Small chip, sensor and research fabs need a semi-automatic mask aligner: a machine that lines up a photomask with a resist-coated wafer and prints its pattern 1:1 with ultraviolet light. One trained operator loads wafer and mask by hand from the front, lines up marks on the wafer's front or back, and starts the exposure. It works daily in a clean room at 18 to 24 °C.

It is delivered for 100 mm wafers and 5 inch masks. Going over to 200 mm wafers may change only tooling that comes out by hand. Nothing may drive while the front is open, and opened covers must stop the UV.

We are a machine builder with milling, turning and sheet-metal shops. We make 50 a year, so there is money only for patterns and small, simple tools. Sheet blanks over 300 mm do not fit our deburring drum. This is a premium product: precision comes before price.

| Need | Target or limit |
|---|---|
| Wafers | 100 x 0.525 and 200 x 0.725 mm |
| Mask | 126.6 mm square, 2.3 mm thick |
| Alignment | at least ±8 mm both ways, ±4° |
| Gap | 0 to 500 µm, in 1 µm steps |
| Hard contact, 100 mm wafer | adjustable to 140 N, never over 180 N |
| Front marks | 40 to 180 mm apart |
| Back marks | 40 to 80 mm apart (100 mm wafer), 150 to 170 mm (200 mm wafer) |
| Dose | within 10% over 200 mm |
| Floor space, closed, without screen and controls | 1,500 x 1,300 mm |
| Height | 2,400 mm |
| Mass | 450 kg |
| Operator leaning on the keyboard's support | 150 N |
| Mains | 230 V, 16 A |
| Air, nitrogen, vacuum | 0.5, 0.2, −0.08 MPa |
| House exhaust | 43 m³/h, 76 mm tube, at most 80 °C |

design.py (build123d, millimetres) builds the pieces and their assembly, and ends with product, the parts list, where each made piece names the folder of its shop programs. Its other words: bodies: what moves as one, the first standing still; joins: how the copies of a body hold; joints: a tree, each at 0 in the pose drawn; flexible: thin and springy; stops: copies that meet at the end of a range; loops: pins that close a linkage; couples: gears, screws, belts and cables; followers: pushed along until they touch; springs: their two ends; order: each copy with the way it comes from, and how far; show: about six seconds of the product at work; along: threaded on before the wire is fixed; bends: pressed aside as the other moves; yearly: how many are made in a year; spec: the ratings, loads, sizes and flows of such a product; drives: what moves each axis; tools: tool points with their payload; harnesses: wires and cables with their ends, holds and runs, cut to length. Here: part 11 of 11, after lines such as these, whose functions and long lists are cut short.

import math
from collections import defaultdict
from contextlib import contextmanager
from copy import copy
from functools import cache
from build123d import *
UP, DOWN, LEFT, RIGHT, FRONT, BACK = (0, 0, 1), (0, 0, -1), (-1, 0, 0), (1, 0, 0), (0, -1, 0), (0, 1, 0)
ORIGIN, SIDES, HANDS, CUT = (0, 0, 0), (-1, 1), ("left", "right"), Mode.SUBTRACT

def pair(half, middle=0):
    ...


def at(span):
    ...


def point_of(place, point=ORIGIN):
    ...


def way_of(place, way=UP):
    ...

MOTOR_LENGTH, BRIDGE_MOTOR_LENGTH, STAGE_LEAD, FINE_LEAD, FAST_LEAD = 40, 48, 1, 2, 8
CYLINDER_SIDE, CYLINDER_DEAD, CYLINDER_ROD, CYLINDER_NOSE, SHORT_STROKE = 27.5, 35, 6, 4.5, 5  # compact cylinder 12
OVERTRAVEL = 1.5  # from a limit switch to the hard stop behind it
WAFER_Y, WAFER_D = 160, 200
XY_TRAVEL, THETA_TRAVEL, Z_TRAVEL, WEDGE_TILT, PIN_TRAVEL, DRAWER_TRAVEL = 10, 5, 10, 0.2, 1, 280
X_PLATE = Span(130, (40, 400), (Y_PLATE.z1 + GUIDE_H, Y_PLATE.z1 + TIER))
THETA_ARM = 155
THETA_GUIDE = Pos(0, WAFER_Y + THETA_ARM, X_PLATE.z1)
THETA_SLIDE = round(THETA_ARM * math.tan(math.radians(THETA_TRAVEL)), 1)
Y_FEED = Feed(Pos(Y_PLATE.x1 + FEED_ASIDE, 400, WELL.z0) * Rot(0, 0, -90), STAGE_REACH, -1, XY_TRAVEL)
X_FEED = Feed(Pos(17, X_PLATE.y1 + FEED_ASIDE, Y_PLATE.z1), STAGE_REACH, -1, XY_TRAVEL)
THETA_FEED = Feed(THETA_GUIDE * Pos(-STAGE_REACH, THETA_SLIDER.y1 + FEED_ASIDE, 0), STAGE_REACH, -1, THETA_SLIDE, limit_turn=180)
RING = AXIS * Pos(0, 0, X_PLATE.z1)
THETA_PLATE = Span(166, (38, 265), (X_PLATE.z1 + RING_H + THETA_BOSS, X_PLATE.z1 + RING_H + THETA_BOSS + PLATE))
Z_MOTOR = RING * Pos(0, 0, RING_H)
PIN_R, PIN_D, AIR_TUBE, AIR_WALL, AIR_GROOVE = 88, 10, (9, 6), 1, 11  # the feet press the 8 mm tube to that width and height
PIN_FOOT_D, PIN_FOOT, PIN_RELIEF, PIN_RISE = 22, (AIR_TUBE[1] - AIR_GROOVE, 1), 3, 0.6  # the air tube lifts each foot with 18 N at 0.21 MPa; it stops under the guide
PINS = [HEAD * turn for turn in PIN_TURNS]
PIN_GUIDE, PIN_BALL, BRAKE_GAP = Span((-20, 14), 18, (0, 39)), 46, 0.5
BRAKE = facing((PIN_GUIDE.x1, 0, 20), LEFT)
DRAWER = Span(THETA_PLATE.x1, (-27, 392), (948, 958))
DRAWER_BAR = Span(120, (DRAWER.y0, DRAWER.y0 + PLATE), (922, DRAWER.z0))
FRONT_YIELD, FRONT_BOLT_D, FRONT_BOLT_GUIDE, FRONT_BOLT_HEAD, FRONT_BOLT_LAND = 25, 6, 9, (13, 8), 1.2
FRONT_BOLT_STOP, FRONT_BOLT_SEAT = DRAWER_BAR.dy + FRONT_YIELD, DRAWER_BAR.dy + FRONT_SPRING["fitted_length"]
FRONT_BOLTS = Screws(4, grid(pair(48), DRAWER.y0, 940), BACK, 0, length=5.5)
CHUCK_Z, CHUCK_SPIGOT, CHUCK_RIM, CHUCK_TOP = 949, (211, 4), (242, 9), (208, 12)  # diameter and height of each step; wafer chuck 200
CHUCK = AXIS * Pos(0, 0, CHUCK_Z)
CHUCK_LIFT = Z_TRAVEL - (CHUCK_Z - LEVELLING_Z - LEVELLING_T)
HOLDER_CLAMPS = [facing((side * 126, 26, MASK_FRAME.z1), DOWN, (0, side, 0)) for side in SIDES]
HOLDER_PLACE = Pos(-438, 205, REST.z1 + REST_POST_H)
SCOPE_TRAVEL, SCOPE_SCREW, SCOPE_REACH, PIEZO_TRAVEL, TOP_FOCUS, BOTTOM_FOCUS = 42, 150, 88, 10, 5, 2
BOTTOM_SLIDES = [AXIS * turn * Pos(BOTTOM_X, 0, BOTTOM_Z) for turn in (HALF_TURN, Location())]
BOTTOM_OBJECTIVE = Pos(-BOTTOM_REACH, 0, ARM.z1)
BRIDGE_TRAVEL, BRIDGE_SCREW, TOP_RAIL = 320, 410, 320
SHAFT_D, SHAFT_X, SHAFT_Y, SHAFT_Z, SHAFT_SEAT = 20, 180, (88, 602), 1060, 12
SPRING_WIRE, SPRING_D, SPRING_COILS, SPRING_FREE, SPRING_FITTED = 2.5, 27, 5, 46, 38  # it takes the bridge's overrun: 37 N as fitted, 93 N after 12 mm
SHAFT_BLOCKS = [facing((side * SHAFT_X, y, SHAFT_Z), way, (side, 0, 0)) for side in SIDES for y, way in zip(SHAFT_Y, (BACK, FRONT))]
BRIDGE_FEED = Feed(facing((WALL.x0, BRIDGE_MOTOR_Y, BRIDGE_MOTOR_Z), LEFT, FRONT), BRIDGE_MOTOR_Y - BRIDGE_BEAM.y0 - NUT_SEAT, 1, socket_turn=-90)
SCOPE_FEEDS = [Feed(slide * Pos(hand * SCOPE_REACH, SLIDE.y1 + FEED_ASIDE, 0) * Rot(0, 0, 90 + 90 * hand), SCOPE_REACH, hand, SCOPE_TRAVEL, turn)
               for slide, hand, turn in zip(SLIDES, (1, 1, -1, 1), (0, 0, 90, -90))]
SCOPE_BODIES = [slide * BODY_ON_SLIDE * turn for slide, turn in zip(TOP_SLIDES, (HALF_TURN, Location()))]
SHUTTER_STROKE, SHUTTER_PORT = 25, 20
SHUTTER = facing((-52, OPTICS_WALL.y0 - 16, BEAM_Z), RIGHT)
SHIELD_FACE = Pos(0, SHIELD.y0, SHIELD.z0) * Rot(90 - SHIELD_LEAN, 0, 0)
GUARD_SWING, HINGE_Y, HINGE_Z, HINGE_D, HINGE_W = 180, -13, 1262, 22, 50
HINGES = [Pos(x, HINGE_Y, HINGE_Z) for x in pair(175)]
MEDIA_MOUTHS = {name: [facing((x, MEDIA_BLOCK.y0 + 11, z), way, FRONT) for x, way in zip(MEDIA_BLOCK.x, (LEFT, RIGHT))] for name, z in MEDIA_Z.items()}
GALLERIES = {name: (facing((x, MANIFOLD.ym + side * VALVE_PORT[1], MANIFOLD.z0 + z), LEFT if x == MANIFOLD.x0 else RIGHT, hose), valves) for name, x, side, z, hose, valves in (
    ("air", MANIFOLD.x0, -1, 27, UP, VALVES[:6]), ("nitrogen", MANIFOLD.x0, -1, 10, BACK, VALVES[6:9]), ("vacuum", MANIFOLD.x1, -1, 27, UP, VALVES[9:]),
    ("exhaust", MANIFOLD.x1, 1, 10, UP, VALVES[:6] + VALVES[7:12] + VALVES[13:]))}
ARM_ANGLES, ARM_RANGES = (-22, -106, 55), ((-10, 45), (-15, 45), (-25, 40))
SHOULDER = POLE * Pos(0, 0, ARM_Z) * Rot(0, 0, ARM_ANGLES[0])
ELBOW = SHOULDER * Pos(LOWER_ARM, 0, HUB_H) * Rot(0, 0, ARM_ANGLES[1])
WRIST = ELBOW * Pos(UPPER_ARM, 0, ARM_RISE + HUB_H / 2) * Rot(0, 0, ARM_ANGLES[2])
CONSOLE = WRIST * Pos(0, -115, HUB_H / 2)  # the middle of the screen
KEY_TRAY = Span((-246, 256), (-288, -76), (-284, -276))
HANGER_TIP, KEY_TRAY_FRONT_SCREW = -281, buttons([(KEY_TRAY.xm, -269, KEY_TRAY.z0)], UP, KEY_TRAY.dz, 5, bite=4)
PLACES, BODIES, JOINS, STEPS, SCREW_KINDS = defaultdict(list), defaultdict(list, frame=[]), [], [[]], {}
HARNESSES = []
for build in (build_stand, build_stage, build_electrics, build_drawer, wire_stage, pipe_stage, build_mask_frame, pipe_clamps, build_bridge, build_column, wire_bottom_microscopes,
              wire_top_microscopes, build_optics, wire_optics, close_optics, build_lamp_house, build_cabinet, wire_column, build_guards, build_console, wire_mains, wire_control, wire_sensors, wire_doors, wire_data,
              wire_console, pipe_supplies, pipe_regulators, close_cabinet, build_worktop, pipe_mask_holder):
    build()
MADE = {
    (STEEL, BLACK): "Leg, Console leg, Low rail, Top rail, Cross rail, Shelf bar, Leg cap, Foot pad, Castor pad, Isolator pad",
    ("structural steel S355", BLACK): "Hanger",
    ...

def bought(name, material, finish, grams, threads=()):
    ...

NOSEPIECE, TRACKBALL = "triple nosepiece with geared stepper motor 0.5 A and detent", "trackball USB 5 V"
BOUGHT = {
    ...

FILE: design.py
    "Trackball": bought(TRACKBALL, "ABS", "#a9abb0 plastic", 110), "Ball": bought(TRACKBALL, "ABS", "#7c1420 plastic", 40)}

JOINTS, DRIVES, COUPLES = [], [], []
FEED_FORCE, FAST_FORCE, CYLINDER_FORCE, BRAKE_FORCE, SHUTTER_FORCE, PIEZO_FORCE = 200, 90, 56, 245, 29, 30  # newtons


def joint(moves, kind, on, place, way, travel=None, **more):
    JOINTS.append({"name": moves, "type": kind, "on": on, "moves": moves, "at": point_of(place), "axis": way_of(place, way), **({"range": list(travel)} if travel else {}), **more})


def copy_in(body, name):
    return next(c for c in BODIES[body] if c.rsplit("-", 1)[0] == name)


def drive(name, case, output, rated, speed, brake=False):
    DRIVES.append({"joint": name, "by": [f"{case}-{output.rsplit('-', 1)[1]}", output], "rated": rated, "peak": rated, "speed": speed, "brake": brake})


def fed_axis(moves, on, kind, motor, travel, speed, lead=FINE_LEAD, force=FEED_FORCE):
    rotor, screw = f"{moves} screw", copy_in(f"{moves} screw", f"{kind} lead screw")
    joint(moves, "slide", on, motor, UP, travel)
    joint(rotor, "hinge", on, motor, DOWN)
    COUPLES.append({"follows": rotor, "drive": moves, "ratio": 360 / lead, "between": [screw, copy_in(moves, f"{kind} nut")], "unit": True})
    drive(moves, f"{kind} motor", screw, force, speed)


fed_axis("y stage", "frame", "Stage", Y_FEED.motor, pair(XY_TRAVEL + OVERTRAVEL), 5, STAGE_LEAD)
fed_axis("x stage", "y stage", "Stage", X_FEED.motor, pair(XY_TRAVEL + OVERTRAVEL), 5, STAGE_LEAD)
fed_axis("theta slide", "x stage", "Stage", THETA_FEED.motor, pair(THETA_SLIDE + OVERTRAVEL), 5, STAGE_LEAD)
joint("theta", "hinge", "x stage", RING, UP, pair(round(math.degrees(math.atan2(THETA_SLIDE + OVERTRAVEL, THETA_ARM)) + 0.1, 1)))
fed_axis("z lift", "theta", "Lift", Z_MOTOR, (0, Z_TRAVEL), 2, STAGE_LEAD)
for k, pin in enumerate(PINS, 1):
    joint(f"levelling pin {k}", "slide", "z lift", pin, UP, (-PIN_TRAVEL, PIN_RISE), holds_by="load")
    joint(f"brake {k}", "slide", "z lift", pin * BRAKE, UP, (0, BRAKE_GAP))
    drive(f"brake {k}", "Brake cylinder", copy_in(f"brake {k}", "Brake rod"), BRAKE_FORCE, 50)
joint("wedge", "ball", "levelling pin 1", PINS[0] * Pos(0, 0, PIN_BALL), UP, holds_by="load",
      range={"tilt": list(pair(WEDGE_TILT)), "lean": list(pair(WEDGE_TILT)), "turn": list(pair(0.01))})  # the vee keeps it from turning
joint("drawer", "slide", "theta", at(DRAWER), FRONT, (0, DRAWER_TRAVEL))
joint("drawer front", "slide", "drawer", FRONT_BOLTS.seats[0], DOWN, (0, FRONT_YIELD))
joint("chuck", "slide", "drawer", CHUCK, UP, (0, CHUCK_LIFT), lifts_off=True)
for k, clamp in enumerate(HOLDER_CLAMPS, 1):
    joint(f"holder clamp {k}", "slide", "frame", clamp, UP, (0, SHORT_STROKE))
    drive(f"holder clamp {k}", "Short cylinder", copy_in(f"holder clamp {k}", "Short piston rod"), CYLINDER_FORCE, 50)
fed_axis("bridge", "frame", "Bridge", BRIDGE_FEED.motor, (0, BRIDGE_TRAVEL), 80, FAST_LEAD, FAST_FORCE)
for k, hand in enumerate(HANDS):
    fed_axis(f"{hand} bottom x", "frame", "Scope", SCOPE_FEEDS[k].motor, pair(SCOPE_TRAVEL + OVERTRAVEL), 10)
    joint(f"{hand} bottom y", "slide", f"{hand} bottom x", BOTTOM_SLIDES[k], BACK, pair(PIEZO_TRAVEL))
    joint(f"{hand} bottom focus", "slide", f"{hand} bottom y", BOTTOM_SLIDES[k] * BOTTOM_OBJECTIVE, UP, pair(BOTTOM_FOCUS))
    fed_axis(f"{hand} top x", "bridge", "Scope", SCOPE_FEEDS[2 + k].motor, pair(SCOPE_TRAVEL + OVERTRAVEL), 10)
    joint(f"{hand} top focus", "slide", f"{hand} top x", SCOPE_BODIES[k], UP, pair(TOP_FOCUS))
    joint(f"{hand} nosepiece", "hinge", f"{hand} top focus", SCOPE_BODIES[k], UP)
    for name, case, output, rated, speed in (("bottom y", "Piezo base", "Piezo table", PIEZO_FORCE, 2), ("top focus", "Piezo base", "Piezo table", PIEZO_FORCE, 2),
                                             ("bottom focus", "Focuser", "Bottom objective", 3, 2), ("nosepiece", "Nosepiece hub", "Nosepiece", 0.3, 120)):
        drive(f"{hand} {name}", case, copy_in(f"{hand} {name}", output), rated, speed)
joint("shutter", "slide", "frame", SHUTTER, DOWN, (0, SHUTTER_STROKE))
drive("shutter", "Shutter cylinder", "Shutter rod-1", SHUTTER_FORCE, 300)
joint("guard", "hinge", "frame", HINGES[0], LEFT, (0, GUARD_SWING), holds_by="hand")
joint("shield door", "slide", "frame", SHIELD_FACE, UP, (0, 320), loose=True)
joint("mask holder", "slide", "frame", HOLDER_PLACE, UP, (0, 150), loose=True)
for name, on, place, swing, hinge in zip(("shoulder", "elbow", "wrist"), ("frame", "shoulder", "elbow"), (SHOULDER, ELBOW, WRIST), ARM_RANGES,
                                         (("Arm collar-1", "Lower arm-1"), ("Lower arm-1", "Upper arm-1"), ("Upper arm-1", "Arm head-1"))):
    joint(name, "hinge", on, place, UP, swing, holds_by=list(hinge))
FINDING_MARKS = {f"{hand} {name}": value for hand in HANDS for name, value in (("top x", -30), ("top focus", 3), ("nosepiece", 120), ("bottom x", -30), ("bottom y", 5), ("bottom focus", -1))}
ALIGNING, SUPPLY_BAR = {"x stage": 5, "y stage": -5, "theta slide": 7}, {"air": 5, "nitrogen": 2}

product = {
    "name": "Semi-automatic mask aligner",
    "yearly": 50,
    "pieces": {**{name: {"folder": name.lower().replace(" ", "_").replace("-", "_"), "material": material, "finish": finish, **({"flexible": True} if name in ("Clip", "Hold-down leaf") else {})}
                  for (material, finish), names in MADE.items() for name in names.split(", ")},
               **BOUGHT, **{name: {"bought": size, "finish": "stainless steel"} for name, size in SCREW_KINDS.items()}},
    "bodies": dict(BODIES),
    "joins": JOINS,
    "joints": JOINTS,
    "couples": COUPLES,
    "drives": DRIVES,
    "loops": [{"between": ["theta", "theta slide"], "at": point_of(THETA_GUIDE, (0, 0, THETA_PLATE.zm - X_PLATE.z1)), "axis": list(UP), "type": "slot", "along": list(BACK)}],
    "followers": [{"joint": "chuck", "between": ["Chuck-1", "Levelling plate-1"], "toward": -1}]
                 + [{"joint": f"levelling pin {k}", "between": [f"Levelling pin-{k}", "Levelling plate-1"], "toward": 1} for k in (2, 3)],
    "springs": [{"copy": "Air tube-1", "from": ["z lift", point_of(pin, (0, 0, -AIR_GROOVE))], "to": [f"levelling pin {k}", point_of(pin, (0, 0, PIN_FOOT[0]))]}
                for k, pin in enumerate(PINS, 1)]
               + [{"copy": f"Buffer spring-{k}", "from": ["frame", point_of(seat, (0, 0, SHAFT_SEAT))], "to": ["frame", point_of(seat, (0, 0, SHAFT_SEAT + SPRING_FITTED))]}
                  for k, seat in enumerate(SHAFT_BLOCKS[::2], 1)]
               + [{"copy": f"Front spring-{k}", "from": ["drawer", point_of(seat, (0, 0, DRAWER_BAR.dy))], "to": ["drawer front", point_of(seat, (0, 0, FRONT_BOLT_SEAT))]}
                  for k, seat in enumerate(FRONT_BOLTS.seats, 1)],
    "bends": [[f"Hold-down leaf-{k}", f"Levelling pin-{k}"] for k in (1, 2, 3)],
    "stops": [{"joint": "guard", "at": GUARD_SWING, "between": ["Keeper-1", "Magnet-1"]}, {"joint": "drawer", "at": 0, "between": ["Drawer buffer-1", "Drawer post-1"]},
              {"joint": "drawer", "at": DRAWER_TRAVEL, "between": ["Drawer buffer-3", "Drawer post-1"]}, {"joint": "drawer front", "at": FRONT_YIELD, "between": ["Front bolt-1", "Drawer bar-1"]}],
    "tools": [{"on": "Chuck-1", "at": point_of(CHUCK, (0, 0, CHUCK_TOP[1])), "payload_kg": 0.5}],
    # Mains, 230 V 16 A: cord, gland, terminal, main switch, 13 A breaker and filter to the L and N blocks; from there the computer (90 W), the 24 V 20 A supply, two fused outlets and,
    # through the contactor, the lamp supply (650 W). Lamp, 76 V 6.6 A: lamp supply, igniter, anode and cathode leads; the flow switch stops the lamp supply,
    # and so does the loop through cut-out, lid switch and hatch switch. The lamp supply's own 24 V output works the cooling valve.
    # 24 V, fuse 1 (6.3 A), through safety relay 2 and the contactor: Motor board 1 drives Y, X, theta and Z (1.7 A steppers) and reads their limit switches and the drawer's; board 2 the bridge and both
    # bottom microscopes, with their piezo stages and focusers; board 3, on the bridge, both top microscopes, with their nosepieces and piezo stages.
    # 24 V, fuse 2 (4 A): the controller, master of the boards' RS-485 lines, with selectors, pilot lamps, six pressure sensors and access box; and the Valve board, with 15 valves, reed switches and UV sensor.
    # Each board has its own 3.5 A fuse, and 1 A fuses behind it for the thin leads of sensors and piezo drives.
    # 24 V, fuses 3 and 4 (1 A): the safety relays; the fans. The stop button drops the contactor and relay 2 by relay 1, which is reset by the machine selector through the contactor's
    # mirror contact. Guard and door switch drop relay 2, which cuts the motors' supply and the shutter's valve; the valve vents, and the cylinder's spring shuts the shutter.
    # USB 5 V and 12 V from the computer: four cameras and the touch screen, whose hub takes keyboard, trackball and joystick.
    # Air 0.5 MPa, nitrogen 0.2 MPa and vacuum: bulkheads, media block, regulators and manifold; spent air goes back the same way.
    "harnesses": HARNESSES,
    "order": STEPS[0],
    "show": [{"move": {"guard": GUARD_SWING, "drawer": DRAWER_TRAVEL}, "seconds": 1}, {"move": {"drawer": 0, "guard": 0}, "seconds": 1},
             {"move": {"z lift": Z_TRAVEL, "bridge": BRIDGE_TRAVEL}, "seconds": 1.2}, {"move": FINDING_MARKS, "seconds": 0.8}, {"move": ALIGNING, "seconds": 0.8},
             {"move": dict.fromkeys({**FINDING_MARKS, **ALIGNING}, 0), "seconds": 0.8}, {"move": {"bridge": 0}, "seconds": 1},
             {"move": {"shutter": SHUTTER_STROKE}, "seconds": 0.2}, {"light": True, "seconds": 0.7}, {"move": {"shutter": 0, "z lift": 0}, "seconds": 0.5}],
    "spec": {"grams": 396000, "wafer": WAFER_D, "volts": 230, "watts": 1500, "bar": SUPPLY_BAR["air"], "mbar": 200, "meets": ["N2", "dry air"], "range_c": [18, 24],
             "mates": [["Chuck-1", "wafer chuck 200"], ["Mask holder-1", "mask nest 126.6"], ["Hanger-1", "VESA 100"], ["Motor bracket-1", "NEMA 17 mount"]],
             "loads": [{"on": "Keyboard tray-1", "newtons": 150, "way": list(DOWN), "at": point_of(CONSOLE, (0, HANGER_TIP, KEY_TRAY.z1))}],  # an operator leans on it
             "flows": [{"of": name, "bar": bar, "in": point_of(MEDIA_MOUTHS[name][1], (0, 0, -3)), "out": point_of(MEDIA_MOUTHS[name][0], (0, 0, -3)), "bore": 2}
                       for name, bar in SUPPLY_BAR.items()]},
}
